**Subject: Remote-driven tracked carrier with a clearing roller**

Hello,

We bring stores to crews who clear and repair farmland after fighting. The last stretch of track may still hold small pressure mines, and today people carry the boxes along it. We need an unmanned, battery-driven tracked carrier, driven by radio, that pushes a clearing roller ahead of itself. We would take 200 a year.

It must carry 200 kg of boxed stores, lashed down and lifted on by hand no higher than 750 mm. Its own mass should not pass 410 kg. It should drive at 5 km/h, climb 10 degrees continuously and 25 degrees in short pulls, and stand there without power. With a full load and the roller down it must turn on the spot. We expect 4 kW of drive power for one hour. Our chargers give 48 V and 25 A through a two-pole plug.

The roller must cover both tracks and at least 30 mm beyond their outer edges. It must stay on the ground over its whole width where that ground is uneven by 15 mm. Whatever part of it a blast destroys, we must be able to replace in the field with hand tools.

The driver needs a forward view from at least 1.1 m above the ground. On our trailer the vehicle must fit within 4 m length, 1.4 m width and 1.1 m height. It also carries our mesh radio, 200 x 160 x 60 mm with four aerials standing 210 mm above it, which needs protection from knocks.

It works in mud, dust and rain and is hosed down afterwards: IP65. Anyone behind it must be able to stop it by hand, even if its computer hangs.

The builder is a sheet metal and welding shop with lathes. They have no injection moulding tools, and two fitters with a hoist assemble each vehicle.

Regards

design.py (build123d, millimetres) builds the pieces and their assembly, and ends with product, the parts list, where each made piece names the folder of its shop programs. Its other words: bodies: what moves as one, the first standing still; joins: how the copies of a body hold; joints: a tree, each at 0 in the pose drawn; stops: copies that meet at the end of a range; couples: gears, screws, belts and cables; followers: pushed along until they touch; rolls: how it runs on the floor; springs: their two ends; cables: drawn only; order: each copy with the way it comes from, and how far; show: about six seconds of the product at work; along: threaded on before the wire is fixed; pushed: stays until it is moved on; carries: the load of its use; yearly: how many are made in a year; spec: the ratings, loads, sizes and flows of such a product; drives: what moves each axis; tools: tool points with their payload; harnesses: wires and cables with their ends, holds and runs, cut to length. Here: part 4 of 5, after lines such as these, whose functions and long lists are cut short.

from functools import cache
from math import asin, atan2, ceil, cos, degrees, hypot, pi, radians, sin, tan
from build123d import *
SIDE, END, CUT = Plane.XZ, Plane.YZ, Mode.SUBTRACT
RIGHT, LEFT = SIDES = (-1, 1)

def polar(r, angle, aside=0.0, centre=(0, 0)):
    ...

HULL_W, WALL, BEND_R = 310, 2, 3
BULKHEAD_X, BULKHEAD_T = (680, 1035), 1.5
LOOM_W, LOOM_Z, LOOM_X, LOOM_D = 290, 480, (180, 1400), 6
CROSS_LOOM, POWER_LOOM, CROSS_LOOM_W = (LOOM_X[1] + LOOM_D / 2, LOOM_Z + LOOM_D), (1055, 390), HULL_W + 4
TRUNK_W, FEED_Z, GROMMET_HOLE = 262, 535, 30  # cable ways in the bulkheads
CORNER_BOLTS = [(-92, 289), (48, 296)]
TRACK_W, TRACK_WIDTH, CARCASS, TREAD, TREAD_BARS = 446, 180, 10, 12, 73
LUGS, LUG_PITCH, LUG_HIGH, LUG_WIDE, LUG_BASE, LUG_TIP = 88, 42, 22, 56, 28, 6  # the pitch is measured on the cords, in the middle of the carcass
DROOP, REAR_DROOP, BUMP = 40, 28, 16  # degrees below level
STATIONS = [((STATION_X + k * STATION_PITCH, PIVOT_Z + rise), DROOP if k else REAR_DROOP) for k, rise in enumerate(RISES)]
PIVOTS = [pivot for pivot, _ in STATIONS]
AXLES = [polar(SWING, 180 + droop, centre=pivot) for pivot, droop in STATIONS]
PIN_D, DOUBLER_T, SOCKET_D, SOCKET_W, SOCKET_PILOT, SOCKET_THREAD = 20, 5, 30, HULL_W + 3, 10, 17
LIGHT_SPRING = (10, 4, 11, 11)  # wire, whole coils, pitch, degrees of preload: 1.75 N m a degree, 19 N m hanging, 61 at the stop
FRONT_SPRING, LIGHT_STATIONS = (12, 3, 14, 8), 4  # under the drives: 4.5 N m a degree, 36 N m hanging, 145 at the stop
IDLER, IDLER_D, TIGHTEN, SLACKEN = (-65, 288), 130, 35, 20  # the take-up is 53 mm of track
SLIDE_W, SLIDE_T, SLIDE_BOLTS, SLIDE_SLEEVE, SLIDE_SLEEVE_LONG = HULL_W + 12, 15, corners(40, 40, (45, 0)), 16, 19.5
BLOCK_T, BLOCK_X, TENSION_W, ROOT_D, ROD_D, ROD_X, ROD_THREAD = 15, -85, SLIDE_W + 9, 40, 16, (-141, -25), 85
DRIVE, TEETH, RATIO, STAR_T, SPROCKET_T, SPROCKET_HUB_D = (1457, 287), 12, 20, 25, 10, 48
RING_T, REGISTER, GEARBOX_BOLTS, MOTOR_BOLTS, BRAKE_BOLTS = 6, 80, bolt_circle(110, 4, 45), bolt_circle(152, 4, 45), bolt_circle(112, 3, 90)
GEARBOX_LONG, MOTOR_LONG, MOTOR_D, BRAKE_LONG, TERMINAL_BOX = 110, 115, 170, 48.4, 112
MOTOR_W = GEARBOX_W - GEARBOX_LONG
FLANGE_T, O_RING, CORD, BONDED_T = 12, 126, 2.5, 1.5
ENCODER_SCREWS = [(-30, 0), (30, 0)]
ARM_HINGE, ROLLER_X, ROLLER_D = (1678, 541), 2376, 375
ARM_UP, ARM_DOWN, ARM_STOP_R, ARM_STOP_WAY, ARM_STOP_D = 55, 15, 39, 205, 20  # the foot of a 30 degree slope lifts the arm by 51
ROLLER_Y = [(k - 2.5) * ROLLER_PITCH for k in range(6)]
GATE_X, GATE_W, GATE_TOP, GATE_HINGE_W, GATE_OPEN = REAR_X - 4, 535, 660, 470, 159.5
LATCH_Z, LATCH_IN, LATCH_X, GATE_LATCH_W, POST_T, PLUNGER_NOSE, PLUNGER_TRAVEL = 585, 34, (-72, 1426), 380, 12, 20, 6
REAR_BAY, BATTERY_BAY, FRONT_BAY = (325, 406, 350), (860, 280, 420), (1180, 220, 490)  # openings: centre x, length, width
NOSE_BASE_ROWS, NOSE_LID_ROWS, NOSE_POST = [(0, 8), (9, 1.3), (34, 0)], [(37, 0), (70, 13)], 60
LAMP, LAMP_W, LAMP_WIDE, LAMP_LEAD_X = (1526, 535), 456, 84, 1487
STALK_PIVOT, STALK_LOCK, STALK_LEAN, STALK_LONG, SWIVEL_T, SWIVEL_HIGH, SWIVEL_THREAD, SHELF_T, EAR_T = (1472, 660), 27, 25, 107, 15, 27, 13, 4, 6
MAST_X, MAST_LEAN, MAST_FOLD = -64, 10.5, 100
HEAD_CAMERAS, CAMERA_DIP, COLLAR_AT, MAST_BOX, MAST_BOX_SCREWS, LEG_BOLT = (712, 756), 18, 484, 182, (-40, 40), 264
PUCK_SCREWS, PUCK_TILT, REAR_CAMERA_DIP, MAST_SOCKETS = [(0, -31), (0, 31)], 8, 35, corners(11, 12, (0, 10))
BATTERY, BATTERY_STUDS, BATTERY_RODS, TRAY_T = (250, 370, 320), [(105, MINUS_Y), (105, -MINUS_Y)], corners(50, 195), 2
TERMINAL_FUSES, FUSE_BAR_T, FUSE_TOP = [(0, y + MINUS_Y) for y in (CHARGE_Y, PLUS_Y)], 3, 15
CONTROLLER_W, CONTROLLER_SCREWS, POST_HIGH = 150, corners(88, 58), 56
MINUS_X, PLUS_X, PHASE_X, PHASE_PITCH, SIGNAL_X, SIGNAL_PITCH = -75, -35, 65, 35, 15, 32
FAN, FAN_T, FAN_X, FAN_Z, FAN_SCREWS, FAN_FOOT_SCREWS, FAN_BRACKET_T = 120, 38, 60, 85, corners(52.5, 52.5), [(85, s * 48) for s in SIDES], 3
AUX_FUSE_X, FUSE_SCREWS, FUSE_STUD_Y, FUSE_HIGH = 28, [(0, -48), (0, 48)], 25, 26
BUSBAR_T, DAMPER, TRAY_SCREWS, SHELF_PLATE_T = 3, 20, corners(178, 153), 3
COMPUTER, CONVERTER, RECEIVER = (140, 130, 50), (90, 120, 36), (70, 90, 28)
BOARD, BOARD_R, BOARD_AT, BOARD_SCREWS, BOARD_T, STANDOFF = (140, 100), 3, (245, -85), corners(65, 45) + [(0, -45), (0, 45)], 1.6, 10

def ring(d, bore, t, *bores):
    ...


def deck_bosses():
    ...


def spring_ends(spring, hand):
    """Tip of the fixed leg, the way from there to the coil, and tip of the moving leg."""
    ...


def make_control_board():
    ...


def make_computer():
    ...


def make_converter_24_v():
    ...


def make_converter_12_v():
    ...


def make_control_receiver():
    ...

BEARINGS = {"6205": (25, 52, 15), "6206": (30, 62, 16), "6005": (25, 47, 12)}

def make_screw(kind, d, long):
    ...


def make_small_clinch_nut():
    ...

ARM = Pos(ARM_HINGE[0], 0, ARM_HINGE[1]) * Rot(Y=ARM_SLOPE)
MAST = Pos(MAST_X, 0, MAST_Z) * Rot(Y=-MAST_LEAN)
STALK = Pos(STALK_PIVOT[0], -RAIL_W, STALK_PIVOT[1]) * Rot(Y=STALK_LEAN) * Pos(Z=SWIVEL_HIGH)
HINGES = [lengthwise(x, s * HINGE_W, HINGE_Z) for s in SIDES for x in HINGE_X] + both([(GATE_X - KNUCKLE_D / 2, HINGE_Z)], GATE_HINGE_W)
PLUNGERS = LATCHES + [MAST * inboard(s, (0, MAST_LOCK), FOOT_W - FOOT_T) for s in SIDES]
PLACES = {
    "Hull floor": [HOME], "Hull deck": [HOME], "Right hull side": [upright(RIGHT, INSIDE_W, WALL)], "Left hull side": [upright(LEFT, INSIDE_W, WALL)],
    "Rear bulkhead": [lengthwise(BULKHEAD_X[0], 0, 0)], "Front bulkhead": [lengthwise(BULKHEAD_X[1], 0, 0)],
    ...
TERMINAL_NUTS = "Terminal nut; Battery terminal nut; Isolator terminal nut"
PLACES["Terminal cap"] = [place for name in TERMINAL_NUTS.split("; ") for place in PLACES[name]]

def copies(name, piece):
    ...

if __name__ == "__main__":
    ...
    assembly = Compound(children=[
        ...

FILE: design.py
        *copies("Computer", make_computer()),  # Computer
        *copies("Converter 24 V", make_converter_24_v()),  # Converter 24 V
        *copies("Converter 12 V", make_converter_12_v()),  # Converter 12 V
        *copies("Control receiver", make_control_receiver()),  # Control receiver
        *copies("Unit screw", make_screw("ISO4762", 4, 10)),  # Unit screw
        *copies("Unit nut", make_small_clinch_nut()),  # Unit nut
        *copies("Control board", make_control_board()),  # Control board
        *copies("Board standoff", ring(4.2, 3, STANDOFF)),  # Board standoff
        *copies("Board screw", make_screw("ISO4762", 3, 6)),  # Board screw
    ])


# ---- What each piece is

GREEN, EARTH, BLACK, ZINC = "#41463f paint", "#85766a paint", "#1d1f21 paint", "zinc steel"
S235, S355 = "mild steel S235", "structural steel S355"
MADE = {
    (S235, GREEN): "Hull floor; Hull deck; Right hull side; Left hull side; Rear bulkhead; Front bulkhead; Loom rod; Cross loom rod; Cross member; Mounting boss; "
                   "Idler web; Stop rail; Eye block; Deck boss; Outrigger; Outrigger pad; "
                   "Right fender; Left fender; Pivot doubler; Drive ring; Tension pad; Tension block; Guide arm; Arm backing plate; Battery tray; Coaming wall; Coaming flange; "
                   "Deck rail; Rail post; Front panel; Latch post; Hinge fork; Mast foot; Lamp bracket; Antenna bracket; Stalk shelf; Stalk ear; Stalk post; Motor saddle; "
                   "Nose doubler; Fender cleat; Side hook; Side hook boss; Hub cap; Drop side grip; Tailgate edge; "
                   "Hinge knuckle; Latch tab; Antenna bridge; Right mast leg; Left mast leg; Mast plate; Mast pole",
    (S355, GREEN): "Pivot socket; Stop pin; Arm lug; Right drop side; Left drop side; Tailgate",
    (S355, BLACK): "Swing arm; Rear swing arm; Stop paddle; Pivot tube; Wheel axle; Sprocket hub; Sprocket disc; Sprocket star; Stalk swivel; Camera stalk",
    (S355, ZINC): "Arm bracket; Arm stop pin; Tension slide; Tension rod; Idler axle; Slide sleeve",
    (S235, ZINC): "Wheel spacer; Idler spacer; Corner strap; Cap ring; Battery strap",
    (S235, "#54585c paint"): "Wheel cap; Idler cap; Axle collar",
    ("steel C45", "blackened steel"): "Drive shaft; Arm pin",
    ("steel C45", "chrome"): "Pivot pin",
    (S355, EARTH): "Arm side member; Arm end cap; Arm tie; Buffer seat; Buffer gusset; Arm brace; Arm cross bar; Arm lifting eye; Roller fork",
    ("alloy steel 42CrMo4", EARTH): "Roller axle",
    ("aluminium 5052-H32", "#7d7e76 paint"): "Rear ledge; Front ledge",
    (S235, EARTH): "Roller band",
    (S235, "#55524e paint"): "Roller hub",
    ("steel DC01", "#55524e paint"): "Roller disc",
    ("aluminium 5052-H32", GREEN): "Front hatch; Side plate; Corner plate",
    ("aluminium 6061-T6", GREEN): "Rear hatch; Battery hatch; Bearing housing",
    ("aluminium 5052-H32", "aluminium"): "Electronics tray; Heat spreader; Fan bracket; Cover cradle",
    ("PA6", "#34373c plastic"): "Road wheel; Idler wheel",
    ("HDPE", "black plastic"): "Spring mandrel; Track guide",
    ("HDPE", "#4b524c plastic"): "Rounded cover",
    ("acetal (POM)", "black plastic"): "Roller bush; Roller spacer",
    ("ASA", "#4b524c plastic"): "Nose housing; Nose lid",
    ("PA12", GREEN): "Mast head; Camera collar",
    ("foam", "black rubber"): "Rear gasket; Battery gasket; Front gasket",
    ("rubber EPDM", "black rubber"): "Strap pad",
    ("TPU", "black rubber"): "Stop buffer",
    ("spring steel", BLACK): "Right rear spring; Left rear spring; Right torsion spring; Left torsion spring; Right front spring; Left front spring",
    ("phosphor bronze", "bronze"): "Arm bush; Mast sleeve",
    ("copper", "#d9661c paint"): "Busbar",
    ("FR4", "green plastic"): "Control board",
}
STANDARD = {
    "CLINCH M4": "Unit nut; Fan nut", "CLINCH M6": "Battery tray nut; Antenna bracket nut; Cradle nut", f"ORING {O_RING}x{CORD}": "Housing O-ring",
    "ISO7040 M5": "Clamp nut", "ISO7040 M6": "Hinge nut; Strap nut; Drop side nut; Spreader nut; Mast leg nut", "ISO7040 M10": "Side hook nut; Eye nut; Mast nut",
    "ISO7040 M8": "Collar nut; Terminal nut; Isolator terminal nut; Battery terminal nut", "ISO4035 M10": "Stalk nut",
    "ISO4017 M6x60": "Hinge bolt", "ISO4017 M8x70": "Collar bolt", "ISO4017 M12x25": "Arm bracket bolt, thread lock", "ISO4017 M12x45": "Arm pin bolt, thread lock",
    "ISO7040 M16": "Tension nut", "ISO2338 6x10": "Gearbox dowel",
    "ISO4762 M3x6": "Board screw", "ISO4762 M4x10": "Encoder screw; Unit screw; Antenna screw", "ISO4762 M5x10": "Switchgear screw; Fan bracket screw", "ISO4762 M5x12": "Rear camera screw",
    "ISO4762 M5x25": "Clamp screw", "ISO4762 M6x16": "Radio screw; Nose screw; Flat antenna screw", "ISO4762 M6x60": "Brake screw",
    "ISO4762 M8x25": "Motor screw", "ISO4762 M4x45": "Fan screw",
    "ISO7380 M4x10": "Head screw", "ISO7380 M6x12": "Cover screw; Mast box screw; Tray screw; Drop side screw; Nose lid screw", "ISO10642 M6x25": "Guide screw",
    "ROD M6x350": "Battery rod", "ISO7089 M6": "Cover washer", "INSERT M5x8": "Collar insert", "STANDOFF M3x10": "Board standoff",
}
FLANGE_BOLTS = {
    (6, 12): "Hatch bolt; Bridge bolt; Fender bolt", (6, 16): "Swivel bolt; Battery hatch bolt; Mast leg bolt", (8, 16): "Headlamp bolt", (8, 25): "Hub cap bolt, thread lock",
    (10, 20): "Side plate bolt, thread lock; Wheel bolt, thread lock; Idler bolt, thread lock", (10, 30): "Slide bolt, thread lock",
    (10, 35): "Side hook bolt", (10, 40): "Housing bolt", (10, 45): "Mast bolt",
}
COARSE = {4: 0.7, 5: 0.8, 6: 1, 8: 1.25, 10: 1.5, 12: 1.75}


def threads(male, d, z0, z1, at=((0, 0),), plane=Plane.XY, pitch=0):
    return [{"male": male, "d": d, "pitch": pitch or COARSE[d], "from": spot(plane.location, x, y, z0), "to": spot(plane.location, x, y, z1)} for x, y in at]


def spot(place, x=0, y=0, z=0):
    return [round(v, 3) for v in (place * Pos(x, y, z)).position]


def aim(place, x=0, y=0, z=1):
    return [round(v, 6) for v in (place * Pos(x, y, z)).position - place.position]


def unit(name, grams, finish="black plastic", material="aluminium", *tapped):
    return {"bought": name, "grams": grams, "finish": finish, "material": material, "threads": sum(tapped, [])}


GEARBOX = f"planetary gearbox {RATIO}:1, 250 N m, keyed hollow output 30"
MOTOR = "brushless motor 48 V 2 kW, 4000 rpm, 4.8 N m, 14 N m peak"
BRAKE = "spring-applied motor brake 16 N m, 24 V 30 W, bore 19, with lockable hand release, tapped for an encoder"
PLUNGER = "index plunger M12x1.5, pin 6, travel 6, with rest position"
STOP = "sealed emergency stop switch IP67, 22 mm, 2 NC, 24 V 6 A"
SWITCH = "battery isolator switch 60 V 250 A with key, IP67"
SOCKET = "two-pole charging socket 60 V 30 A, IP67, with screw cap"
BOUGHT = {
    "Gearbox case": unit(GEARBOX, 4200, "grey paint", "aluminium", threads(False, 10, 0, -23, GEARBOX_BOLTS)),
    "Gearbox output": unit(GEARBOX, 2200, "steel", "steel"), "Gearbox input": unit(GEARBOX, 150, "steel", "steel"),
    "Motor stator": unit(MOTOR, 5500, BLACK, "aluminium", threads(False, 8, 0, -16, MOTOR_BOLTS), threads(False, 6, -MOTOR_LONG, 12 - MOTOR_LONG, BRAKE_BOLTS)),
    "Motor rotor": unit(MOTOR, 2800, "steel", "steel"),
    "Brake body": unit(BRAKE, 2340, ZINC, "steel", threads(False, 4, -BRAKE_LONG, 10 - BRAKE_LONG, ENCODER_SCREWS)), "Brake disc": unit(BRAKE, 255, BLACK, "steel"),
    "Motor encoder": unit("kit encoder 5 V, 1024 pulses with commutation tracks", 60, material="PA6"),
    **{f"{where} bearing {half}": unit("sealed ball bearing {}-2RS, {} x {} x {}".format(size, *BEARINGS[size]), round(share * grams), "steel", "steel")
       for where, size, grams in (("Wheel", "6205", 128), ("Idler", "6205", 128), ("Drive", "6206", 200), ("Cap", "6005", 80)) for half, share in (("inner", 0.3), ("outer", 0.7))},
    "Track": unit(f"endless rubber track {TRACK_WIDTH} x {LUG_PITCH} x {LUGS} with steel cords, 30 kN, driven by its centre lugs", 13500, "black rubber", "rubber"),
    "Pivot seal": unit("V-ring seal VA-30, nbr", 2, "black rubber", "rubber"),
    "Arm buffer": unit("rubber buffer 50 x 40 M10, one stud 28 mm", 135, "black rubber", "rubber", threads(True, 10, 0, -28)),
    "Mast spring": unit("disc spring 28 x 14.2 x 1.5, DIN 2093 series A", 5.4, "blackened steel", "spring steel"),
    "Lamp washer": unit("wide washer 8.4 x 30 x 1.5", 8, ZINC, "steel"),
    "Nose lid washer": unit("steel-backed EPDM washer 6.2 x 14 x 2", 0.8, ZINC, "rubber"),
    "Nose post": unit("hexagon standoff M6 x 60, male and female", 40, ZINC, "steel", threads(True, 6, 0, -10), threads(False, 6, NOSE_POST, NOSE_POST - 12)),
    "Spreader stud": unit("weld stud M6 x 20, ISO 13918 PT, steel 4.8", 3.7, "steel", S235, threads(True, 6, 2, 20)),
    "Fan": unit("axial fan 120 x 120 x 38, 24 V 7 W, 185 m3/h", 304, "black plastic", "PBT-GF30"),
    "Terminal cap": unit("push-on insulating cap for an M8 terminal nut", 2, "red rubber", "rubber"),
    "Drive key": unit("parallel key DIN 6885 A 8 x 7 x 50", 21, "steel", "steel"),
    "Shaft seal": unit("rotary shaft seal 35 x 62 x 7, type AS, nbr", 28, "black rubber", "rubber"),
    "Seal race": unit("hardened and ground inner ring IR 30 x 35 x 20", 39, "steel", "steel"),
    "Bonded seal": unit("bonded seal washer M10, 10.7 x 16 x 1.5", 1, ZINC, "steel"),
    "Hatch nut": unit("blind self-clinching nut M6", 4, ZINC, "steel", threads(False, 6, -0.9, 8)),
    "Charge socket": unit(SOCKET, 30, "black plastic", "PA6", threads(True, 22, -0.5, -13, pitch=1.5)),
    "Charge socket nut": unit(SOCKET, 4, "black plastic", "PA6", threads(False, 22, 0, 6, pitch=1.5)),
    "Housing circlip": unit("bore circlip DIN 472 62 x 2", 12, "blackened steel", "spring steel") | {"flexible": True},
    "Shaft circlip": unit("shaft circlip DIN 471 30 x 1.5", 4, "blackened steel", "spring steel") | {"flexible": True},
    "Pivot bush": unit("dry-running polymer flange bush 20 x 23 x 21.5", 4, "grey plastic", "PA6"),
    "Plunger body": unit(PLUNGER, 16, ZINC, "steel", threads(True, 12, -1, -PLUNGER_NOSE, pitch=1.5)), "Plunger pin": unit(PLUNGER, 16, material="steel"),
    "Lashing eye": unit("eye bolt DIN 580 M10", 100, ZINC, "steel", threads(True, 10, 0, -17)),
    **{f"{use} gland": unit("nylon cable gland M16 x 1.5 for cables of 4.5 to 10 mm, IP68", 7, "black plastic", "PA6", threads(True, 16, 0, -9, pitch=1.5)) for use in ("Cable", "Feed", "Charge")},
    **{name: unit("gland locknut M16 x 1.5, nylon", 1.3, "black plastic", "PA6", threads(False, 16, 0, 5, pitch=1.5)) for name in ("Gland nut", "Feed gland nut")},
    "Bridge nut": unit("panel nut M16 x 1.5", 8, ZINC, "steel", threads(False, 16, 0, 5, pitch=1.5)),
    "Breather": unit("membrane vent plug M16 x 1.5, IP68", 4, "black plastic", "PA6", threads(True, 16, 0, -9, pitch=1.5)),
    "Grommet": unit("rubber grommet for a 30 mm hole, 30 x 24, 1.5 mm panel", 4, "black rubber", "rubber") | {"flexible": True},
    "Mast grommet": unit("rubber grommet for a 25 mm hole, 25 x 20, 5 mm panel", 3, "black rubber", "rubber") | {"flexible": True},
    "Tray damper": unit("rubber buffer mount 20 x 20 M6, stud 18 mm and tapped hole", 18, "black rubber", "rubber", threads(True, 6, 0, -18), threads(False, 6, DAMPER, DAMPER - 10)),
    "Stop button": unit(STOP, 28, "red plastic", "PA6", threads(True, 22, -0.5, -13, pitch=1.5)), "Stop contacts": unit(STOP, 28, "grey plastic", "PA6"),
    "Safety plate": unit("engraved self-adhesive sign 300 x 120 x 1: DANGER, MINES. While this vehicle drives on uncleared ground, stay beyond the safety distance of your clearing rules",
                         97, "#e2b714 paint", "aluminium"),
    "Stop button nut": unit(STOP, 4, "grey plastic", "PA6", threads(False, 22, 0, 6, pitch=1.5)),
    "Isolator": unit(SWITCH, 230, "black plastic", "PA6", threads(True, 22, 0, 13, pitch=1.5), threads(True, 8, -36, -50, [(s * 18, 0) for s in SIDES])),
    "Isolator key": unit(SWITCH, 15, "red plastic", "PA6"), "Isolator nut": unit(SWITCH, 4, "black plastic", "PA6", threads(False, 22, 0, 6, pitch=1.5)),
    "Battery": unit("LiFePO4 battery pack 48 V 100 Ah with BMS protection and thermistor", 45000, "#24405e paint", "steel",
                    threads(True, 8, BATTERY[2] + 6, BATTERY[2] + 20, BATTERY_STUDS)),
    "Motor controller": unit("brushless motor controller 48 V, 50 A, 120 A peak, CAN", 1500, "aluminium", "aluminium",
                             threads(True, 8, POST_HIGH, POST_HIGH + 16, [(MINUS_X, 0), (PLUS_X, 0)] + [(PHASE_X, k * PHASE_PITCH) for k in (-1, 0, 1)])),
    "Contactor": unit("sealed DC contactor 250 A, coil 24 V, with precharge resistor", 450, "black plastic", "PA6", threads(True, 8, POST_HIGH, POST_HIGH + 16, [(PLUS_X, 0), (0, 0)])),
    "Negative post": unit("busbar insulator 56 mm, M6 and M8 studs", 70, "#7a2018 plastic", "bakelite", threads(True, 6, 0, -7), threads(True, 8, POST_HIGH, POST_HIGH + 16)),
    "Main fuse": unit("battery terminal fuse block with two fuses, 125 A and 30 A, 58 V", 160, "red plastic", "PA6", threads(True, 8, FUSE_TOP, FUSE_TOP + 14, TERMINAL_FUSES)),
    "Auxiliary fuse": unit("fuse 10 A 58 V in its holder", 70, "black plastic", "PA6", threads(True, 8, FUSE_HIGH, FUSE_HIGH + 14, [(0, s * FUSE_STUD_Y) for s in SIDES])),
    "Computer": unit("fanless vehicle computer 12 V 60 W with five PoE ports and CAN", 900, BLACK),
    "Converter 24 V": unit("DC-DC converter 48 V to 24 V 200 W", 450, "aluminium"), "Converter 12 V": unit("DC-DC converter 48 V to 12 V 150 W", 450, "aluminium"),
    "Control receiver": unit("control radio receiver 2.4 GHz, 5 V, with failsafe", 150, BLACK),
    "Data radio": unit("mesh data radio with four antennas, PoE 48 V 15 W, IP67", 1900, "grey paint"),
    "Flat antenna": unit("flat satellite terminal antenna, PoE 48 V 25 W", 1100, "#565b55 plastic", "ASA"),
    "Whip antenna": unit("whip antenna 2.4 GHz with spring base and lead", 280, "black plastic", "PA6", threads(True, 16, 0, -12, pitch=1.5)),
    "Navigation antenna": unit("GNSS receiver with antenna, 5 V, with lead", 220, "#2b343d plastic", "ASA", threads(False, 4, 0, 9, PUCK_SCREWS)),
    "Rear lamp": unit("LED work lamp 24 V 6 W on a hollow stud", 170, BLACK, "aluminium", threads(True, 16, 0, -12, pitch=1.5)),
    "Headlamp": unit("LED headlamp 24 V 20 W", 750, BLACK, "aluminium", *[threads(False, 8, s * LAMP_WIDE / 2, s * (LAMP_WIDE / 2 - 16)) for s in SIDES]),
    "Nose camera": unit("sealed board camera in a foot-mounted case, PoE 48 V 3 W", 160, BLACK),

    "Stalk camera": unit("sealed network camera, PoE 48 V 3 W", 160, "#33373f plastic", "PC", threads(False, 10, 0, 12)),
    "Mast camera": unit("bullet camera 12 V 1 W with lead", 45, BLACK), "Rear camera": unit("sealed camera 12 V 2 W with lead", 150, GREEN),
    "Mast box": unit("three-channel video encoder, PoE 48 V 8 W, IP67", 350, BLACK, "aluminium", threads(False, 6, 0, 10, [(0, z) for z in MAST_BOX_SCREWS], SIDE)),
}
PIECES = {name: {"folder": name.lower().replace(" ", "_"), "material": material, "finish": finish} for (material, finish), names in MADE.items() for name in names.split("; ")}
PIECES |= {name: {"bought": size} | ({"finish": ZINC} if size.startswith("ISO") else {}) for size, names in STANDARD.items() for name in names.split("; ")} | BOUGHT
PIECES |= {name: unit(f"hex flange bolt M{d} x {long}, class 8.8, zinc plated, DIN 6921", round(d * d * (long + 2.5 * d) / 163), ZINC, "steel, class 8.8", threads(True, d, -1, -long))
           for (d, long), names in FLANGE_BOLTS.items() for name in names.split("; ")}
PIECES["Camera stalk"]["threads"] = threads(True, 8, -3, -11) + threads(True, 10, STALK_LONG - 6, STALK_LONG + 10)
PIECES["Stalk swivel"]["threads"] = threads(False, 8, SWIVEL_HIGH, SWIVEL_HIGH - SWIVEL_THREAD, plane=Plane((0, 0, 0), z_dir=(*polar(1, 90 - STALK_LEAN), 0)))
PIECES["Pivot pin"]["threads"] = threads(True, 12, -3, 2 - SOCKET_THREAD)
PIECES["Pivot socket"]["threads"] = threads(False, 12, SOCKET_W - HULL_W - SOCKET_PILOT, SOCKET_W - HULL_W - SOCKET_PILOT - SOCKET_THREAD)
PIECES["Idler spacer"], PIECES["Idler cap"] = PIECES["Wheel spacer"], PIECES["Wheel cap"]


# ---- What moves

HAND = {RIGHT: "right", LEFT: "left"}
UP, DOWN, FORE, AFT, PORT = [0, 0, 1], [0, 0, -1], [1, 0, 0], [-1, 0, 0], [0, 1, 0]
FLAPS = ["right drop side", "left drop side", "tailgate", "mast"]


def every(names, k=0, shares=1):
    """The copies of these pieces, or the k-th of so many equal shares of each."""
    return [f"{name}-{i + 1}" for name in names.split("; ") for i in range(k * len(PLACES[name]) // shares, (k + 1) * len(PLACES[name]) // shares)]


def place_of(copy):
    name, _, number = copy.rpartition("-")
    return PLACES[name][int(number) - 1]


def springs_of(s):
    return every("{0} rear spring; {0} torsion spring; {0} front spring".format(HAND[s].title()))


def stations():
    """Each wheel station: its count, side, name, number along the side, arm and spring."""
    for i, (s, k) in enumerate((s, k) for s in SIDES for k in range(6)):
        arm = f"Swing arm-{i - i // 6}" if k else f"Rear swing arm-{i // 6 + 1}"
        yield i, s, HAND[s], k, arm, springs_of(s)[k]


def joint(name, kind, on, at, axis, **more):
    return {"name": name, "type": kind, "on": on, "moves": name, "at": at, "axis": axis, **more}


def beside(s, point, w):
    return [point[0], s * w, point[1]]


BODIES, JOINTS, END_STOPS, COUPLES, SPRINGS = {"hull": []}, [], [], [], []
for n, s in enumerate(SIDES):
    hand, track = HAND[s], f"Track-{n + 1}"
    BODIES[f"{hand} sprocket"] = every("Drive shaft; Drive key; Sprocket hub; Sprocket disc; Sprocket star; Shaft circlip; Seal race; Drive bearing inner; Cap bearing inner; Gearbox output", n, 2)
    BODIES[f"{hand} rotor"] = every("Motor rotor; Gearbox input; Brake disc", n, 2)
    BODIES[f"{hand} tension nut"] = every("Tension nut", n, 2)
    BODIES[f"{hand} tension slide"] = every("Tension slide; Tension rod; Idler axle; Idler bearing inner; Idler spacer; Idler cap; Idler bolt, thread lock", n, 2)
    BODIES[f"{hand} idler"] = every("Idler wheel; Idler bearing outer", n, 2)
    # The self-locking nut is turned from behind the vehicle and draws the idler back; the track's pull keeps it on its block
    JOINTS += [joint(f"{hand} sprocket", "hinge", "hull", beside(s, DRIVE, TRACK_W), PORT),
               joint(f"{hand} rotor", "hinge", "hull", beside(s, DRIVE, MOTOR_W), PORT),
               joint(f"{hand} tension slide", "slide", "hull", beside(s, IDLER, SLIDE_W), FORE, range=[-TIGHTEN, SLACKEN]),
               joint(f"{hand} tension nut", "screw", f"{hand} tension slide", spot(PLACES["Tension nut"][n]), FORE, pitch=2, range=[-180 * SLACKEN, 180 * TIGHTEN]),
               joint(f"{hand} idler", "hinge", f"{hand} tension slide", beside(s, IDLER, TRACK_W), PORT)]
    END_STOPS += [{"joint": f"{hand} tension slide", "at": at, "between": every("Tension slide; Slide sleeve", n, 2)[:2]} for at in (-TIGHTEN, SLACKEN)]
    COUPLES += [{"follows": f"{hand} rotor", "drive": f"{hand} sprocket", "ratio": RATIO, "between": every("Gearbox input; Gearbox output", n, 2), "unit": True},
                {"follows": f"{hand} idler", "drive": f"{hand} sprocket", "between": [f"Idler wheel-{n + 1}", f"Sprocket disc-{2 * n + 2}"], "belt": track}]
for i, s, hand, k, arm, spring in stations():
    swing, wheel, travel = f"{hand} swing arm {k + 1}", f"{hand} road wheel {k + 1}", [STATIONS[k][1] - DROOP, STATIONS[k][1] - BUMP]
    BODIES[swing] = [arm] + every("Stop paddle; Pivot tube; Pivot bush; Pivot seal; Spring mandrel; Wheel axle; Wheel bearing inner; Wheel spacer; Wheel cap; Wheel bolt, thread lock", i, 12)
    BODIES[wheel] = every("Road wheel; Wheel bearing outer", i, 12)
    JOINTS += [joint(swing, "hinge", "hull", beside(s, PIVOTS[k], TRACK_W), PORT, range=travel), joint(wheel, "hinge", swing, beside(s, AXLES[k], TRACK_W), PORT)]
    END_STOPS += [{"joint": swing, "at": at, "between": [finger, f"Stop buffer-{i + 1}"]} for at, finger in zip(travel, (arm, f"Stop paddle-{i + 1}"))]
    COUPLES += [{"follows": wheel, "drive": f"{hand} sprocket", "between": [f"Road wheel-{i + 1}", f"Sprocket disc-{i // 6 * 2 + 1}"], "belt": f"Track-{i // 6 + 1}"}]
    fixed, _, moving = spring_ends(LIGHT_SPRING if k < LIGHT_STATIONS else FRONT_SPRING, -s)
    SPRINGS += [{"copy": spring, "from": ["hull", spot(place_of(spring), *fixed)], "to": [swing, spot(place_of(spring), *moving)]}]

BODIES["roller arm"] = every("Arm lug; Arm bush; Arm side member; Arm end cap; Arm tie; Buffer seat; Buffer gusset; Arm buffer; Arm brace; Arm cross bar; Arm lifting eye; "
                             "Roller fork; Roller axle; Axle collar; Collar bolt; Collar nut; Roller spacer")
JOINTS += [joint("roller arm", "hinge", "hull", beside(0, ARM_HINGE, 0), [0, -1, 0], range=[-ARM_DOWN, ARM_UP], holds_by="load")]
END_STOPS += [{"joint": "roller arm", "at": -ARM_DOWN, "between": ["Arm buffer-1", "Hull floor-1"]}, {"joint": "roller arm", "at": ARM_UP, "between": ["Arm lug-1", "Arm stop pin-1"]}]
for k, y in enumerate(ROLLER_Y):  # the outer wheels are bushed and carry the arm; the four between them float on their wide bores
    BODIES[f"roller {k + 1}"] = every("Roller band; Roller disc; Roller hub", k, 6) + ([] if k % 5 else every("Roller bush", k // 5, 2))
    # A floating wheel turns, tilts and rises or drops 20 mm, pressing with its own 100 N and then with the arm's weight
    JOINTS += [joint(f"roller {k + 1}", "ball" if k % 5 else "hinge", "roller arm", [ROLLER_X, y, ROLLER_D / 2], PORT, slack=bool(k % 5))]

FLAP_WELDMENTS = {flap: [f"{flap.capitalize()}-1"] + every("Hinge knuckle")[4 * n:4 * n + 4] + trim + every("Latch tab", n, 3)
                  for n, (flap, trim) in enumerate(zip(FLAPS, (every("Drop side grip", 0, 2), every("Drop side grip", 1, 2), every("Tailgate edge"))))}
BODIES |= FLAP_WELDMENTS | {flap: FLAP_WELDMENTS[flap] + every("Drop side screw; Drop side nut", n, 2) for n, flap in enumerate(FLAPS[:2])}
BODIES["mast"] = every("Right mast leg; Left mast leg; Mast plate; Mast pole; Mast grommet; Mast head; Head screw; Mast camera; Navigation antenna; Antenna screw; "
                       "Camera collar; Clamp screw; Clamp nut; Collar insert; Rear camera; Rear camera screw; Mast box; Mast box screw; Mast leg bolt; Mast leg nut")
UNLOCKED = {flap: {f"{flap} plunger {k}": PLUNGER_TRAVEL for k in (1, 2)} for flap in FLAPS}
for k, name in enumerate(name for flap in FLAPS for name in UNLOCKED[flap]):
    BODIES[name] = [f"Plunger pin-{k + 1}"]
    JOINTS += [joint(name, "slide", "hull", spot(PLUNGERS[k]), aim(PLUNGERS[k]), range=[0, PLUNGER_TRAVEL])]
for n, s in enumerate(SIDES):
    flap = FLAPS[n]
    JOINTS += [joint(flap, "hinge", "hull", spot(HINGES[4 * n + 1]), [-s, 0, 0], range=[0, 180], after=UNLOCKED[flap], holds_by=[f"Plunger pin-{2 * n + 1}", f"Latch tab-{2 * n + 1}"])]
    END_STOPS += [{"joint": flap, "at": 0, "between": [BODIES[flap][0], f"Latch post-{2 * n + 1}"]},
                  {"joint": flap, "at": 180, "between": [BODIES[flap][0], every("Side plate bolt, thread lock")[3 * n - 5]]}]
JOINTS += [joint("tailgate", "hinge", "hull", spot(HINGES[8]), [0, -1, 0], range=[0, GATE_OPEN], after=UNLOCKED["tailgate"], holds_by=["Plunger pin-5", "Latch tab-5"]),
           joint("mast", "hinge", "hull", spot(MAST), [0, -1, 0], range=[0, MAST_FOLD], after=UNLOCKED["tailgate"] | {"tailgate": GATE_OPEN} | UNLOCKED["mast"],
                 holds_by=["Plunger pin-7", "Right mast leg-1"])]
END_STOPS += [{"joint": "tailgate", "at": 0, "between": ["Tailgate-1", "Latch post-5"]}, {"joint": "tailgate", "at": GATE_OPEN, "between": ["Tailgate-1", "Right fender-1"]},
              *[{"joint": "mast", "at": at, "between": ["Right mast leg-1", "Hull deck-1"]} for at in (0, MAST_FOLD)]]


# ---- What holds together; welds are MAG fillets, stitched on thin sheet and closed round the tub
# Every screw, eye, stud and plunger body that has no lock nut is set with medium thread lock, which also seals the tapped holes through the walls.

def joined(names, hosts, how="weld"):
    """Each host takes its equal share of the copies."""
    hosts = every(hosts)
    return [[copy, host, how] for k, host in enumerate(hosts) for copy in every(names, k, len(hosts))]


HULL_SIDES, FENDERS = "Right hull side; Left hull side", "Right fender; Left fender"
*FLOOR_BEAMS, MAST_BEAM, OUTRIGGER_BEAM = every("Cross member")
DECK_BOSSES = every("Deck boss")[:len(deck_bosses())]
JOINS = [
    *joined(HULL_SIDES + "; Rear bulkhead; Front bulkhead; Idler web; Mounting boss; Motor saddle; Nose doubler; Hull deck", "Hull floor"), *joined(HULL_SIDES, "Idler web"),
    *[["Hull floor-1", stud, "weld"] for stud in every("Spreader stud")],
    *[[member, "Hull floor-1", "weld"] for member in FLOOR_BEAMS], [MAST_BEAM, "Hull deck-1", "weld"],
    *[[member, side, "weld"] for member in every("Cross member") for side in every(HULL_SIDES)],
    *[["Hull deck-1" if copy in DECK_BOSSES else "Coaming flange-1", copy, "weld"] for copy in every("Deck boss")],
    *joined("Eye block", "Hull deck"), *[[copy, every(HULL_SIDES)[place_of(copy).position.Y > 0], "weld"] for copy in every("Eye block")],
    *joined(HULL_SIDES, "Rear bulkhead"), *joined(HULL_SIDES, "Front bulkhead"), *joined("Loom rod", "Rear bulkhead"), *joined("Loom rod", "Front bulkhead"),
    *joined(HULL_SIDES + "; Coaming wall; Mast foot; Antenna bracket", "Hull deck"), *joined("Coaming wall", "Coaming flange"),
    *[[side, rod, "weld"] for rod in every("Cross loom rod") for side in every(HULL_SIDES)],
    *joined("Pivot doubler; Drive ring; Tension pad; Guide arm; Arm backing plate; Nose doubler; Outrigger; Fender cleat; Front panel; Stop rail", HULL_SIDES), *joined("Stop pin", "Stop rail"),
    *joined("Pivot socket; Stop pin", "Pivot doubler"), *joined("Tension block", "Tension pad"), *joined("Outrigger pad", "Outrigger"),
    *joined("Right fender", "Right hull side"), *joined("Left fender", "Left hull side"), *joined("Outrigger; Rail post; Front panel; Lamp bracket", FENDERS),
    *[[copy, every(FENDERS)[place_of(copy).position.Y > 0], "weld"] for copy in every("Latch post; Hinge fork")],
    *joined("Rail post; Front panel", "Deck rail"), *joined("Stalk ear; Stalk post", "Stalk shelf"),
    ["Stalk shelf-1", "Deck rail-1", "weld"], ["Antenna bracket-1", "Deck rail-1", "weld"], *[["Battery tray-1", f"Cross member-{k}", "weld"] for k in (2, 3)],
    *joined("Unit nut", "Electronics tray", "press"), *joined("Battery tray nut", "Battery tray", "press"),
    *joined("Antenna bracket nut", "Antenna bracket", "press"), *joined("Cradle nut", "Cover cradle", "press"), *joined("Hatch nut", "Rear hatch", "press"),
    *joined("Board standoff", "Electronics tray", "press"), *joined("Fan nut", "Fan bracket", "press"), *joined("Terminal cap", TERMINAL_NUTS, "press"),
    *joined("Collar insert", "Camera collar", "press"),  # it is knurled and melted in
    *joined("Rear ledge; Front ledge", "Side plate"), *joined("Gearbox dowel", "Drive ring", "press"),
    *joined("Sprocket disc; Sprocket star", "Sprocket hub"),
    *[[copy, arm, "weld"] for i, _, _, _, arm, _ in stations() for copy in every("Pivot tube; Wheel axle; Stop paddle", i, 12)],
    *joined("Pivot bush; Pivot seal; Spring mandrel", "Pivot tube", "press"), *joined("Wheel bearing outer", "Road wheel", "press"), *joined("Stop buffer", "Stop pin", "glue"),
    *joined("Idler axle; Tension rod", "Tension slide"), *joined("Idler bearing outer", "Idler wheel", "press"),
    *joined("Drive bearing inner; Seal race; Cap bearing inner", "Drive shaft", "press"), *joined("Shaft seal", "Bearing housing", "press"),
    *joined("Arm stop pin", "Arm bracket"), *joined("Arm side member; Arm brace; Arm lug", "Arm tie"), *joined("Arm side member; Arm brace; Arm lifting eye; Roller fork", "Arm cross bar"),
    *joined("Arm end cap", "Arm side member"), *joined("Arm end cap", "Arm lug"), *joined("Arm bush", "Arm lug", "press"),
    *joined("Buffer seat", "Arm lug"), *joined("Buffer gusset", "Buffer seat"), *joined("Buffer gusset", "Arm tie"),
    *joined("Roller disc", "Roller band"), *joined("Roller disc", "Roller hub"), *[[copy, f"Roller hub-{k}", "press"] for k in (1, 6) for copy in BODIES[f"roller {k}"][4:]],
    *[[copy, panel, "weld"] for panel, *fittings in FLAP_WELDMENTS.values() for copy in fittings],
    *joined("Right mast leg; Left mast leg; Mast pole", "Mast plate"), *joined("Right mast leg; Left mast leg", "Mast pole"),
    *joined("Camera collar", "Mast pole", "clamp"), *joined("Mast camera", "Mast head", "glue"),
    *joined("Strap pad", "Battery strap", "glue"), *joined("Safety plate", "Hull floor", "glue"),
]


# ---- Order of assembly

def put(what, way=None, travel=60, **more):
    step = {"put": every(what) if isinstance(what, str) else what, **more}
    return step | {"from": way, "travel": travel} if way else step


def axial(what, travel=40, sign=1):
    """Steps that bring each copy in along its own z, from the side of that sign."""
    ways = {}
    for copy in every(what) if isinstance(what, str) else what:
        ways.setdefault(tuple(aim(place_of(copy), z=sign)), []).append(copy)
    return [put(alike, list(way), travel) for way, alike in ways.items()]


def by_hatch(what, travel=20):
    """Steps that lower each copy through the hatch on its side of the bulkheads, and bring it in along its own z."""
    steps = []
    for copy in every(what) if isinstance(what, str) else what:
        x, y, _ = spot(place_of(copy), z=travel)
        bay = (REAR_BAY, BATTERY_BAY, FRONT_BAY)[sum(x > wall for wall in BULKHEAD_X)]
        steps.append(put([copy], path=[aim(place_of(copy), z=travel), [bay[0] - x, -y, 0], [0, 0, 300]]))
    return steps


def built(name, steps, way=None, travel=60, **more):
    return [{"group": name, "steps": steps}, put(["@" + name], way, travel, **more)]


def sideways(names, travel, sign=1):
    return [put(every(names, n, 2), [0, sign * s, 0], travel) for n, s in enumerate(SIDES)]


def with_nuts(sheet, nuts, travel):
    return built(f"{sheet.lower()} with nuts", [put(sheet), *axial(nuts, 10)], UP, travel)


def plunger_step(k, *onward):
    return put(every("Plunger body; Plunger pin", k, len(PLUNGERS)), path=[aim(PLUNGERS[k], z=30), *onward])


def wheel_steps(name, kind, wheel, k, count, s):
    inner, outer = every(f"{kind} bearing inner", k, count), every(f"{kind} bearing outer", k, count)
    out, back = [0, s, 0], [0, -s, 0]
    return [*built(name, [put(every(wheel, k, count)), put([inner[0], outer[0]], back, 30), put(every(f"{kind} spacer", k, count), out, 120), put([inner[1], outer[1]], out, 30)], out, 130),
            put(every(f"{kind} cap", k, count), out, 20), put(every(f"{kind} bolt, thread lock", k, count), out, 30)]


# Each weldment is painted when its last seam is done, before anything is screwed to it or a bush is pressed in.
ORDER = [
    put("Hull floor"), put(FLOOR_BEAMS + every("Idler web; Mounting boss; Motor saddle; Spreader stud"), UP, 450), put("Nose doubler", AFT),
    *with_nuts("Battery tray", "Battery tray nut", 450),
    *[step for n, s in enumerate(SIDES) for step in built(f"{HAND[s]} wall", [
        put([every(HULL_SIDES)[n]]), put(every("Pivot doubler; Drive ring; Arm backing plate", n, 2), [0, -s, 0], 20), put(every("Gearbox dowel", n, 2), [0, -s, 0], 15),
        *built(f"{HAND[s]} tension pad", [put(every("Tension pad", n, 2)), put(every("Tension block", n, 2), AFT, 20)], [0, s, 0], 20),
        put(every("Pivot socket; Stop pin; Guide arm; Outrigger; Fender cleat", n, 2), [0, s, 0], 40), put(every("Stop rail; Outrigger pad", n, 2), [0, s, 0], 20)], [0, s, 0], 40)],
    *built("bulkheads", [put("Rear bulkhead; Front bulkhead"), put("Loom rod", FORE, 900)], UP, 450), put([OUTRIGGER_BEAM], UP, 200),
    *built("deck", [put("Hull deck"), put(DECK_BOSSES, UP, 25), put([MAST_BEAM] + every("Eye block"), DOWN, 20)], UP, 150), put(FENDERS, UP, 300),
    put("Cross loom rod", PORT, 2 * CROSS_LOOM_W),
    put(["Coaming wall-1"], UP), put(["Coaming wall-2"], UP), *built("coaming top", [put("Coaming flange"), put(every("Deck boss")[len(DECK_BOSSES):], UP, 25)], UP, 30),
    put("Rail post; Front panel; Latch post; Hinge fork; Mast foot; Lamp bracket", UP, 160), put("Deck rail", UP),
    *with_nuts("Antenna bracket", "Antenna bracket nut", 60), put("Stalk shelf", UP), put("Stalk ear; Stalk post", UP),
    *axial(every("Cable gland")[:-2] + ["Breather-1"], 12), *by_hatch(["Cable gland-8"], 30), *axial(["Gland nut-8"], 12),
    *by_hatch(every("Gland nut")[:7] + ["Gland nut-9"] + every("Grommet")), put(every("Lashing eye")[:4], UP, 25), put("Charge socket", PORT, 30), *by_hatch("Charge socket nut", 30),
    put("Safety plate", AFT, 20), put("Stop button", AFT, 20), *by_hatch("Stop button nut"), *by_hatch("Stop contacts; Isolator", -20), put("Isolator nut", PORT, 20), put("Isolator key", PORT, 20),
    *by_hatch("Feed gland; Charge gland; Feed gland nut"),
]
for n, s in enumerate(SIDES):
    hand, out, back, keys, discs = HAND[s], [0, s, 0], [0, -s, 0], every("Drive key", n, 2), every("Sprocket disc", n, 2)
    ORDER += built(f"{hand} gear motor", [
        put(every("Gearbox case; Gearbox output; Gearbox input", n, 2)), put(every("Motor stator; Motor rotor", n, 2), back), put(every("Motor screw", n, 2), out, 110),
        put(every("Brake body; Brake disc", n, 2), back, 70), put(every("Brake screw", n, 2), back, 70), put(every("Motor encoder", n, 2), back), put(every("Encoder screw", n, 2), back)],
        path=[[0, -5 * s, 0], [FRONT_BAY[0] - DRIVE[0], 0, 0], [0, -120 * s, 0], [0, 0, 450]])
    ORDER += built(f"{hand} final drive", [
        put(every("Bearing housing", n, 2)), put(every("Drive bearing inner; Drive bearing outer", n, 2), out), put(every("Housing circlip", n, 2), out), put(every("Shaft seal", n, 2), out),
        put(every("Housing O-ring", n, 2), back, 20), put(every("Drive shaft", n, 2), back, 260), put(every("Seal race", n, 2), out, 200), put(keys, [-s, 0, 0], 10)], out, 330)
    ORDER += [put(every("Bonded seal")[4 * n:4 * n + 4], out, 260), put(every("Housing bolt", n, 2), out, 260)]
    ORDER += built(f"{hand} sprocket", [put(every("Sprocket hub", n, 2)), put(every("Sprocket star", n, 2), out), put(discs[:1], back, 40), put(discs[1:], out, 20)], out, 200)
    ORDER += [put(every("Shaft circlip", n, 2), out, 110), put(every("Cap bearing inner; Cap bearing outer", n, 2), out, 20)]
    ORDER += built(f"{hand} tensioner", [put(every("Tension slide", n, 2)), put(every("Idler axle", n, 2), out, 20), put(every("Tension rod", n, 2), AFT, 25)],
                   path=[[BLOCK_X - ROD_X[0] + 1, 0, 0], [0, 250 * s, 0]])
    ORDER += [put(every("Slide sleeve", n, 2), out, 250), put(every("Slide bolt, thread lock", n, 2), out, 250), put(every("Tension nut", n, 2), AFT),
              put(every("Pivot pin", n, 2), out, 30), put(springs_of(s), out, 250), put(every("Stop buffer", n, 2), out)]
for i, s, hand, k, arm, _ in stations():
    out, back, bushes, seals = [0, s, 0], [0, -s, 0], every("Pivot bush", i, 12), every("Pivot seal", i, 12)
    ORDER += built(f"{hand} station {k + 1}", [
        put([arm]), put(every("Pivot tube; Wheel axle; Stop paddle", i, 12), out, 80), put(every("Spring mandrel", i, 12), back), put(bushes[:1], back, 25), put(bushes[1:], out, 25),
        put(seals[:1], back, 10), put(seals[1:], out, 10), *wheel_steps(f"{hand} wheel {k + 1}", "Wheel", "Road wheel", i, 12, s)], out, 250)
ORDER += [*sideways("Track guide", 150), *[put(every("Guide screw", n, 2), path=[[0, 0, 30], [0, 150 * s, 0]]) for n, s in enumerate(SIDES)]]
SKIRT_BOLTS = [copy for copy in every("Side plate bolt, thread lock") if tuple(spot(place_of(copy))[::2]) in CORNER_BOLTS]
for n, s in enumerate(SIDES):
    out, back = [0, s, 0], [0, -s, 0]
    # Without the idler wheel the track has slack to lift its lugs over sprocket and road wheels; the wheel is then hung in the loop and goes onto its axle with it
    idler = wheel_steps(f"{HAND[s]} idler", "Idler", "Idler wheel", n, 2, s)
    ORDER += [*idler[:2], put(every("Track", n, 2), in_place="wound"), *idler[2:]]
    ORDER += built(f"{HAND[s]} skirt", [
        put(every("Side plate", n, 2)), put(every("Rear ledge; Front ledge", n, 2), back), put(every("Side hook; Corner plate; Hub cap", n, 2), out),
        put(every("Corner strap; Cap ring", n, 2), back), put(every("Side hook boss", n, 2), out),
        put(every("Side hook bolt; Hub cap bolt, thread lock", n, 2) + SKIRT_BOLTS[n::2], out), put(every("Side hook nut", n, 2), back)], out, 70)
ORDER += [
    *axial([copy for copy in every("Side plate bolt, thread lock") if copy not in SKIRT_BOLTS]),
    *built("switchgear", [put("Heat spreader"), *with_nuts("Fan bracket", "Fan nut", 20), put("Motor controller; Contactor; Negative post; Auxiliary fuse", UP, 80),
                          put("Switchgear screw; Fan bracket screw", UP, 80), put("Fan", FORE), put("Fan screw", FORE), put("Busbar", UP)], UP, 450),
    put("Spreader nut", UP), put("Tray damper", UP),
    *built("electronics", [put("Electronics tray"), put("Board standoff; Unit nut", DOWN, 15), put("Computer; Converter 24 V; Converter 12 V; Control receiver; Control board", UP),
                           put("Unit screw; Board screw", UP)], UP, 450),
    put("Tray screw", UP), put("Battery rod", UP, 480), put("Battery", UP, 480),
    *[step for k in range(2) for step in built(f"strap {k + 1}", [put(every("Battery strap", k, 2)), put(every("Strap pad", k, 2), DOWN, 10)], UP, 150)],
    put("Strap nut; Main fuse", UP), *axial("Terminal nut; Battery terminal nut", 20), *by_hatch("Isolator terminal nut"),
    put("Headlamp", FORE, 160), *axial("Lamp washer", 10), *axial("Headlamp bolt", 20),
    *built("stalk", [put("Stalk swivel"), *axial("Camera stalk", 15), *axial("Stalk nut", 20), *axial("Stalk camera", 15)], UP), *axial("Swivel bolt"),
    put("Nose housing", UP), put("Nose post", UP, 20),
    put("Nose camera; Flat antenna", UP), put("Nose screw; Flat antenna screw", UP, 50),
    *built("aerials", [put("Antenna bridge"), put("Whip antenna; Rear lamp", UP), put("Bridge nut", DOWN, 70)], UP), put("Bridge bolt", UP, 20),
    *axial(every("Terminal cap")[:-2], 20), *by_hatch(every("Terminal cap")[-2:]),
    *built("mast", [
        put("Mast plate"), *axial("Mast pole", 10), put("Right mast leg", [0, -1, 0]), put("Left mast leg", PORT), *axial("Mast grommet", 15, -1),
        *built("collar", [put("Camera collar"), *axial("Collar insert", 12)], aim(MAST), 220), *axial("Clamp screw"), *axial("Clamp nut"), *axial("Rear camera"), *axial("Rear camera screw"),
        *built("head", [put("Mast head"), *axial("Navigation antenna"), *axial("Antenna screw", 15), *axial("Mast camera", 50)], aim(MAST), 30), *axial("Head screw"),
        put("Mast box", aim(MAST, 1, 0, 0)), *axial("Mast box screw; Mast leg bolt"), *axial("Mast leg nut"), *axial("Mast sleeve", 12, -1)], UP, 120),
    *axial("Mast spring", 10), *axial("Mast bolt", 50), *axial("Mast nut", 20), *[plunger_step(k, [-150, 0, 0]) for k in (6, 7)],
    *[step for (flap, parts), way, lift in zip(FLAP_WELDMENTS.items(), ([0, -1, 0], PORT, AFT), (25, 25, 15.5)) for step in built(flap, [
        put(parts[:1]), put(parts[1:-2], way, 10), put(parts[-2:], [-v for v in way], 30), *axial(BODIES[flap][len(parts):], 15)], path=[[0, 0, lift], [80 * v for v in way]])],
    *[step for k in range(3) for step in axial(every("Hinge bolt")[4 * k:4 * k + 4], 65) + axial(every("Hinge nut")[4 * k:4 * k + 4], 15)],
    *axial("Fender bolt", 15),
    *[plunger_step(k, clear, [0, 0, 200]) for k, clear in enumerate(2 * [[0, 6, 0]] + 2 * [[0, -6, 0]] + 2 * [[30, 0, 0]])],
    put("Nose lid", UP, 80), put("Nose lid washer", UP, 20), put("Nose lid screw", UP, 20),
    put("Rear gasket; Battery gasket; Front gasket", UP, 10), put("Battery hatch; Front hatch", UP),
    *built("radio hatch", [
        put("Rear hatch"), *axial("Hatch nut", 10), put(every("Bonded seal")[8:], UP, 10),
        put(every("Lashing eye")[4:] + every("Cable gland")[-1:], UP, 25), put(every("Eye nut") + every("Gland nut")[-1:], DOWN, 20),
        *with_nuts("Cover cradle", "Cradle nut", 60), put("Data radio", UP, 90), put("Radio screw", UP, 90)], UP, 90),
    put("Hatch bolt; Battery hatch bolt", UP, 20), put("Rounded cover", UP, 300), *axial("Cover washer", 15), *axial("Cover screw", 15),
    *[step for n, s in enumerate(SIDES) for step in built(f"{HAND[s]} arm bracket", [put(every("Arm bracket", n, 2)), *axial(every("Arm stop pin", n, 2))], [0, s, 0], 20)],
    *axial("Arm bracket bolt, thread lock"),
    *built("arm", [
        put("Arm tie"), *sideways("Arm side member", 40), put("Arm brace", aim(ARM)), put("Arm cross bar", aim(ARM, 1, 0, 0)), *axial("Arm end cap"), put("Arm lug; Arm lifting eye", aim(ARM)),
        put("Buffer seat", aim(ARM)), put("Buffer gusset", aim(ARM)), *sideways("Roller fork", 20), *sideways("Arm bush", 20, -1), *axial("Arm buffer")], FORE, 200),
    *axial("Arm pin"), *axial("Arm pin bolt, thread lock", 50),
    *[step for k in range(6) for step in built(f"roller {k + 1}", [
        put(every("Roller hub", k, 6)), *axial(every("Roller disc", k, 6)), *axial(every("Roller band", k, 6), 180), *axial(BODIES[f"roller {k + 1}"][4:])], FORE, 400)],
    put("Roller spacer", FORE, 300), put("Roller axle", PORT, 1260), *axial("Axle collar"), *axial("Collar bolt", 75), *axial("Collar nut", 20),
]


# ---- Wiring
# 48 V, 92 A (240 A for seconds): battery, 125 A fuse on its plus stud, isolator, contactor, busbars, both motor controllers; 25 mm2.
#   Glands grip the leads in the bulkhead; lugs are shrink sleeved, busbars coated and terminal nuts capped.
#   Each motor: its controller, by three phases of 10 mm2 (46 A, 120 A peak); each encoder: its controller's M12 socket, by a screened cable.
# 48 V, 6 A: ahead of the contactor, 10 A fuse, along the left wall to both converters.
# 48 V, 25 A in: charging socket on the left wall, 30 A fuse on the battery's plus stud; 4 mm2. The robot charges switched off.
# 24 V, 5.3 A: converter, control board J1, 7 A fuse, and then a fuse for each branch, which the converter's 8.3 A can blow.
#   4 A: the stop button (J2), which lies in the feed of the contactor coil (Q1, 0.3 A) and of both brakes (Q2, Q3, 1.25 A each):
#   pressed, it cuts the drives and lets the brakes close. 1.5 A: each headlamp (Q5, 0.85 A). 1 A: the rear lamp (Q4, 0.25 A). 0.5 A: the logic.
#   1 A: the fan (J9, 0.3 A), which drives the sealed front bay's air over the motors and along the hull's skin.
#   Coils, headlamps, fan and CAN to the controllers run in the trunk along the right wall.
# 12 V, 10 A: converter, computer, which feeds nose and stalk cameras, data radio, flat antenna and mast box by PoE; all plugs outside the hull are sealed.
#   The mast box feeds the two mast cameras, the rear camera and the navigation antenna.
# 5 V, 0.2 A: control board, receiver (J8), which the whip antenna's coax reaches.

STARBOARD = [0, -1, 0]


def end(on, by, at, out=UP, row=FORE, **more):
    """A plug or terminal, given in the coordinates of the copy that it is on."""
    place = place_of(on)
    return {"on": on, "by": by, "at": spot(place, *at), "out": aim(place, *out), "row": aim(place, *row), **more}


def lug(on, at, out):
    return end(on, "ring M8", at, out, UP)


def board_plug(ref, **more):
    return {"board": "Control board-1", "ref": ref, **more}


def network_port(k):
    return end("Computer-1", "RJ45", (31, 20 * k, COMPUTER[2] + 3), fitted_in_place=True, keyed="numbered sleeves")


def controller_socket(n, k, pins):
    return end(f"Motor controller-{n + 1}", f"M12 {pins}", (SIGNAL_X, SIDES[n] * k * SIGNAL_PITCH, POST_HIGH), keyed="the CAN sockets share one bus")


def gland(k, use="Cable"):
    place = place_of(f"{use} gland-{k}")
    return {"by": f"{use} gland-{k}", "at": spot(place, z=17), "along": aim(place)}


def power_tie(y):
    return {"tie": "Cross loom rod-2", "at": [POWER_LOOM[0] + LOOM_D / 2 + 4.6, y, POWER_LOOM[1]], "along": PORT}


def loom_ties(s, xs, bundle):
    return {f"t{x}": {"tie": every("Loom rod")[s > 0], "at": [x, s * (LOOM_W - (LOOM_D + bundle) / 2), LOOM_Z], "along": FORE} for x in xs}


def cross_ties(ys, bundle, side=1):
    return {f"t{y}": {"tie": "Cross loom rod-1", "at": [CROSS_LOOM[0] + side * (LOOM_D + bundle) / 2, y, CROSS_LOOM[1]], "along": PORT} for y in ys}


def tied(places, s=0):
    """A run from tie to tie along a rod; on side s it goes through the bulkheads' grommets."""
    run = [f"t{places[0]}"]
    for a, b in zip(places, places[1:]):
        grommets = [[x, s * (TRUNK_W + 3), LOOM_Z] for x in BULKHEAD_X if s and min(a, b) < x < max(a, b)]
        run += [abs(b - a) + (8 if grommets else 4), *grommets, f"t{b}"]
    return run


def link(name, a, b, via, holds=None, after="Bridge bolt-1", **content):
    return {"name": name, "after": after, "ends": {"a": a, "b": b}, "holds": holds or {}, "runs": [["a", *via, "b"]], **content}


def heavy(name, colour, a, b, via, **holds):
    return link(name, a, b, via, holds, wires=[[name.upper().replace(" ", "_"), "a.1", "b.1", f"25 mm2 silicone {colour}", 92]])


def straight(size, amps, **colours):
    return [[net.replace("PLUS_", "+"), f"a.{k + 1}", f"b.{k + 1}", f"{size} {colour}", amps] for k, (net, colour) in enumerate(colours.items())]


def network(a="a", b="b", kind="Cat6"):
    return {"kind": kind, "d": 6, "from": a, "to": b, "amps": 0.5}


def can_cable(a="a", b="b", pins="453"):
    return {"kind": "3x0.25 screened cable", "d": 4.8, "from": a, "to": b,
            "cores": [[net, pin, m12, colour, 0.1] for net, pin, m12, colour in zip(("CANH", "CANL", "GND"), pins, "453", ("white", "blue", "black"))]}  # CiA 303 pins


def lamp_cable(size, net, a, b, pins, amps, rail):
    return {"kind": f"2x{size} cable", "d": 6, "from": a, "to": b, "cores": [[rail, pins[0], "1", "red", amps], [net, pins[1], "2", "black", amps]]}


def mast_socket(x, z):
    return end("Mast box-1", "M8 4", (x, -64, z), STARBOARD, fitted_in_place=True, keyed="coloured sleeves")


ENCODER_CORES = dict(V5="red", V0="blue", A="white", B="brown", Z="green", HU="yellow", HV="grey", HW="pink")
SUPPLY_TIES, TRUNK_TIES, CROSS_TIES = (1105, 965, 860, 750, 610, 490), (330, 420, 520, 610, 750, 860, 965, 1105, 1215, 1320), (-190, -80, 40, 170)
SENSOR_CABLE = {"kind": "sensor cable", "d": 3, "from": "a", "to": "b", "amps": 0.2}
HARNESSES = [
    heavy("Fused plus", "red", lug("Main fuse-1", (*TERMINAL_FUSES[1], FUSE_TOP), FORE), lug("Isolator-1", (18, 0, -36), FORE), [81, "gland", 200], gland=gland(2, "Feed")),
    heavy("Isolated plus", "red", lug("Isolator-1", (-18, 0, -36), STARBOARD), lug("Contactor-1", (0, 0, POST_HIGH), PORT),
          [275, [1170, 255, 440], [1085, 205, 395], "tie", 305, [1095, 85, 375], [1170, 70, 290]], tie=power_tie(150)),
    heavy("Battery minus", "black", lug("Battery-1", (*BATTERY_STUDS[0], BATTERY[2] + 6), FORE), lug("Negative post-1", (0, 0, POST_HIGH + BUSBAR_T), PORT),
          [81, "gland", 240, [1110, -62, 490], [1075, -55, 410], "tie", 250, [1075, 60, 350], [1100, 62, 265]], gland=gland(1, "Feed"), tie=power_tie(0)),
    {"name": "Auxiliary supply", "after": "Bridge bolt-1",
     "ends": {"fuse": lug("Auxiliary fuse-1", (0, FUSE_STUD_Y, FUSE_HIGH), PORT), "minus": lug("Motor controller-2", (MINUS_X, 0, POST_HIGH + BUSBAR_T), PORT),
              **{f"in{v}": end(f"Converter {v} V-1", "Mini-Fit 2x1", (0, 30, CONVERTER[2] + 3), keyed="both take 48 V") for v in (24, 12)}},
     "holds": loom_ties(LEFT, SUPPLY_TIES, 7),
     "runs": [["fuse", 450, [1208, 72, 230], [1170, 235, 345], *tied(SUPPLY_TIES, LEFT), 325, [435, 180, 390], "in12"],
              ["minus", 355, [1120, 240, 270], "t1105"], ["t490", 375, [350, 180, 400], "in24"]],
     "wires": [wire for v in (24, 12) for wire in (["AUX_48V", "fuse.1", f"in{v}.1", "AWG16 red", 3], ["BATTERY_MINUS", "minus.1", f"in{v}.2", "AWG16 black", 3])]},
    link("Auxiliary feed", lug("Contactor-1", (0, 0, POST_HIGH), STARBOARD), lug("Auxiliary fuse-1", (0, -FUSE_STUD_Y, FUSE_HIGH), STARBOARD), [115, [1194, -68, 202]],
         wires=straight("2.5 mm2", 6, ISOLATED_PLUS="red")),
    {"name": "Charge lead", "after": "Bridge bolt-1",
     "ends": {"fuse": lug("Main fuse-1", (*TERMINAL_FUSES[0], FUSE_TOP), FORE), "minus": lug("Negative post-1", (0, 0, POST_HIGH + BUSBAR_T), AFT),
              "socket": end("Charge socket-1", "ferrule", (0, 0, -24), DOWN, PORT, pitch=8)},
     "holds": {"gland": gland(1, "Charge"), **loom_ties(LEFT, [1255], 8)},
     "runs": [["fuse", 80, "gland", 325, [1170, 150, 500], [1215, 262, 470], "t1255", 165, [1335, 235, 505], "socket"], ["minus", 490, [1070, 20, 270], [1200, 235, 385], "t1255"]],
     "wires": [["CHARGE_PLUS", "fuse.1", "socket.1", "4 mm2 silicone red", 25], ["BATTERY_MINUS", "minus.1", "socket.2", "4 mm2 silicone black", 25]]},
    link("CAN link", controller_socket(0, -1, 5), controller_socket(1, -1, 5), [325, [FRONT_BAY[0] + SIGNAL_X, 0, 337]], cables=[can_cable()]),
    {"name": "Trunk", "after": "Bridge bolt-1",
     "ends": {"coils": board_plug("J3"), "lamps": board_plug("J4"), "can": board_plug("J6", keyed="J6 and J7 share one bus"),
              "cooling": board_plug("J9"), "fan": end("Fan-1", "lead", (-40, FAN / 2, FAN_T - 8), PORT),
              "port1": network_port(-2), "port2": network_port(-1), "drives": controller_socket(0, 1, 5),
              "contactor": end("Contactor-1", "spade 4.8", (PLUS_X / 2, -31, 30), STARBOARD, pitch=9),
              **{f"brake{k}": end(f"Brake body-{k}", "Superseal 2", (0, 64, -36), PORT, keyed="coloured wires") for k in (1, 2)},
              **{f"lamp{n + 1}": end(f"Headlamp-{n + 1}", "Superseal 2", (LAMP_LEAD_X - LAMP[0], 5, s * LAMP_WIDE / 2), [0, 0, s], fitted_in_place=True) for n, s in enumerate(SIDES)},
              "stalk": end("Stalk camera-1", "M8 4", (0, 16, 0), DOWN, fitted_in_place=True), "nose": end("Nose camera-1", "M8 4", (-25, 0, 35), AFT, PORT, fitted_in_place=True)},
     "holds": {**loom_ties(RIGHT, TRUNK_TIES, 16), **cross_ties(CROSS_TIES[:2], 13), **cross_ties(CROSS_TIES[2:], 7), **{f"g{k}": gland(k) for k in (5, 6, 7, 8)},
               "stem": {"tie": "Camera stalk-1", "at": spot(STALK, 0, 12.2, 25), "along": aim(STALK)}},
     "runs": [{"via": ["coils", 370, [215, -200, 400], "t330"], "cover": "braid"}, {"via": [*tied(TRUNK_TIES, RIGHT), 165, [1398, -250, 506], *tied(CROSS_TIES)], "cover": "ties"},
              ["lamps", 340, [265, -200, 390], "t330"], ["can", 365, [330, -200, 400], "t420"], ["port1", 300, [455, -200, 400], "t520"], ["port2", 325, [445, -180, 410], "t520"],
              ["t1105", 300, [1185, -220, 400], "drives"], ["t1105", 420, [1160, -190, 380], [1162, -72, 232], "contactor"],
              ["cooling", 375, [345, -170, 400], "t420"], ["t1215", 375, [1275, -170, 455], [1270, -50, 380], "fan"],
              ["t-190", 225, [1425, -75, 445], "brake1"], ["t-80", 205, [1440, 20, 440], "brake2"],
              ["t1320", 260, [1460, -245, 520], "g5", 68, "lamp1"], ["t170", 200, "g6", 68, "lamp2"],
              ["t1320", 240, [1375, -235, 495], [1395, -235, 545], "g7", 242, [1445, -420, 635], "stem", 53, "stalk"], ["t-80", 135, "g8", 80, "nose"]],
     "wires": [wire for k, (net, to, colour, amps) in enumerate((("CONTACTOR", "contactor", "yellow", 0.3), ("BRAKE_R", "brake1", "green", 1.25), ("BRAKE_L", "brake2", "blue", 1.25)))
               for wire in (["+24V_SAFE", f"coils.{k + 4}", f"{to}.1", "AWG20 red", amps], [net, f"coils.{k + 1}", f"{to}.2", f"AWG20 {colour}", amps])]
     + [["+24V_FAN", "cooling.1", "fan.1", "AWG24 red", 0.3], ["GND", "cooling.2", "fan.2", "AWG24 black", 0.3]],
     "cables": [lamp_cable(0.75, "HEADLAMPS", "lamps", "lamp1", "31", 0.85, "+24V_RIGHT"), lamp_cable(0.75, "HEADLAMPS", "lamps", "lamp2", "42", 0.85, "+24V_LEFT"),
                can_cable("can", "drives", "123"), network("port1", "stalk"), network("port2", "nose")]},
    link("Board supply", end("Converter 24 V-1", "JST VH 2", (0, -30, CONVERTER[2] + 3)), board_plug("J1"), [255, [325, -40, 320]], wires=straight("AWG16", 5.3, PLUS_24V_IN="red", GND="black")),
    link("Computer supply", end("Converter 12 V-1", "XT30", (0, -30, CONVERTER[2] + 3)), end("Computer-1", "XT30", (-35, 22, COMPUTER[2] + 3)), [150, [415, 0, 315]],
         wires=straight("AWG16", 10, PLUS_12V="yellow", GND="black")),
    link("Computer CAN", board_plug("J7", keyed="J6 and J7 share one bus"), end("Computer-1", "JST XH 3", (-35, -10, COMPUTER[2] + 3)), [150, [350, -72, 300]],
         wires=straight("AWG24", 0.1, CANH="white", CANL="blue", GND="black")),
    link("Receiver lead", board_plug("J8"), end("Control receiver-1", "JST XH 4", (17, 0, RECEIVER[2] + 3), row=PORT), [150, [230, 15, 275]],
         wires=straight("AWG24", 0.2, PLUS_5V="red", GND="black", RX="white", TX="green")),
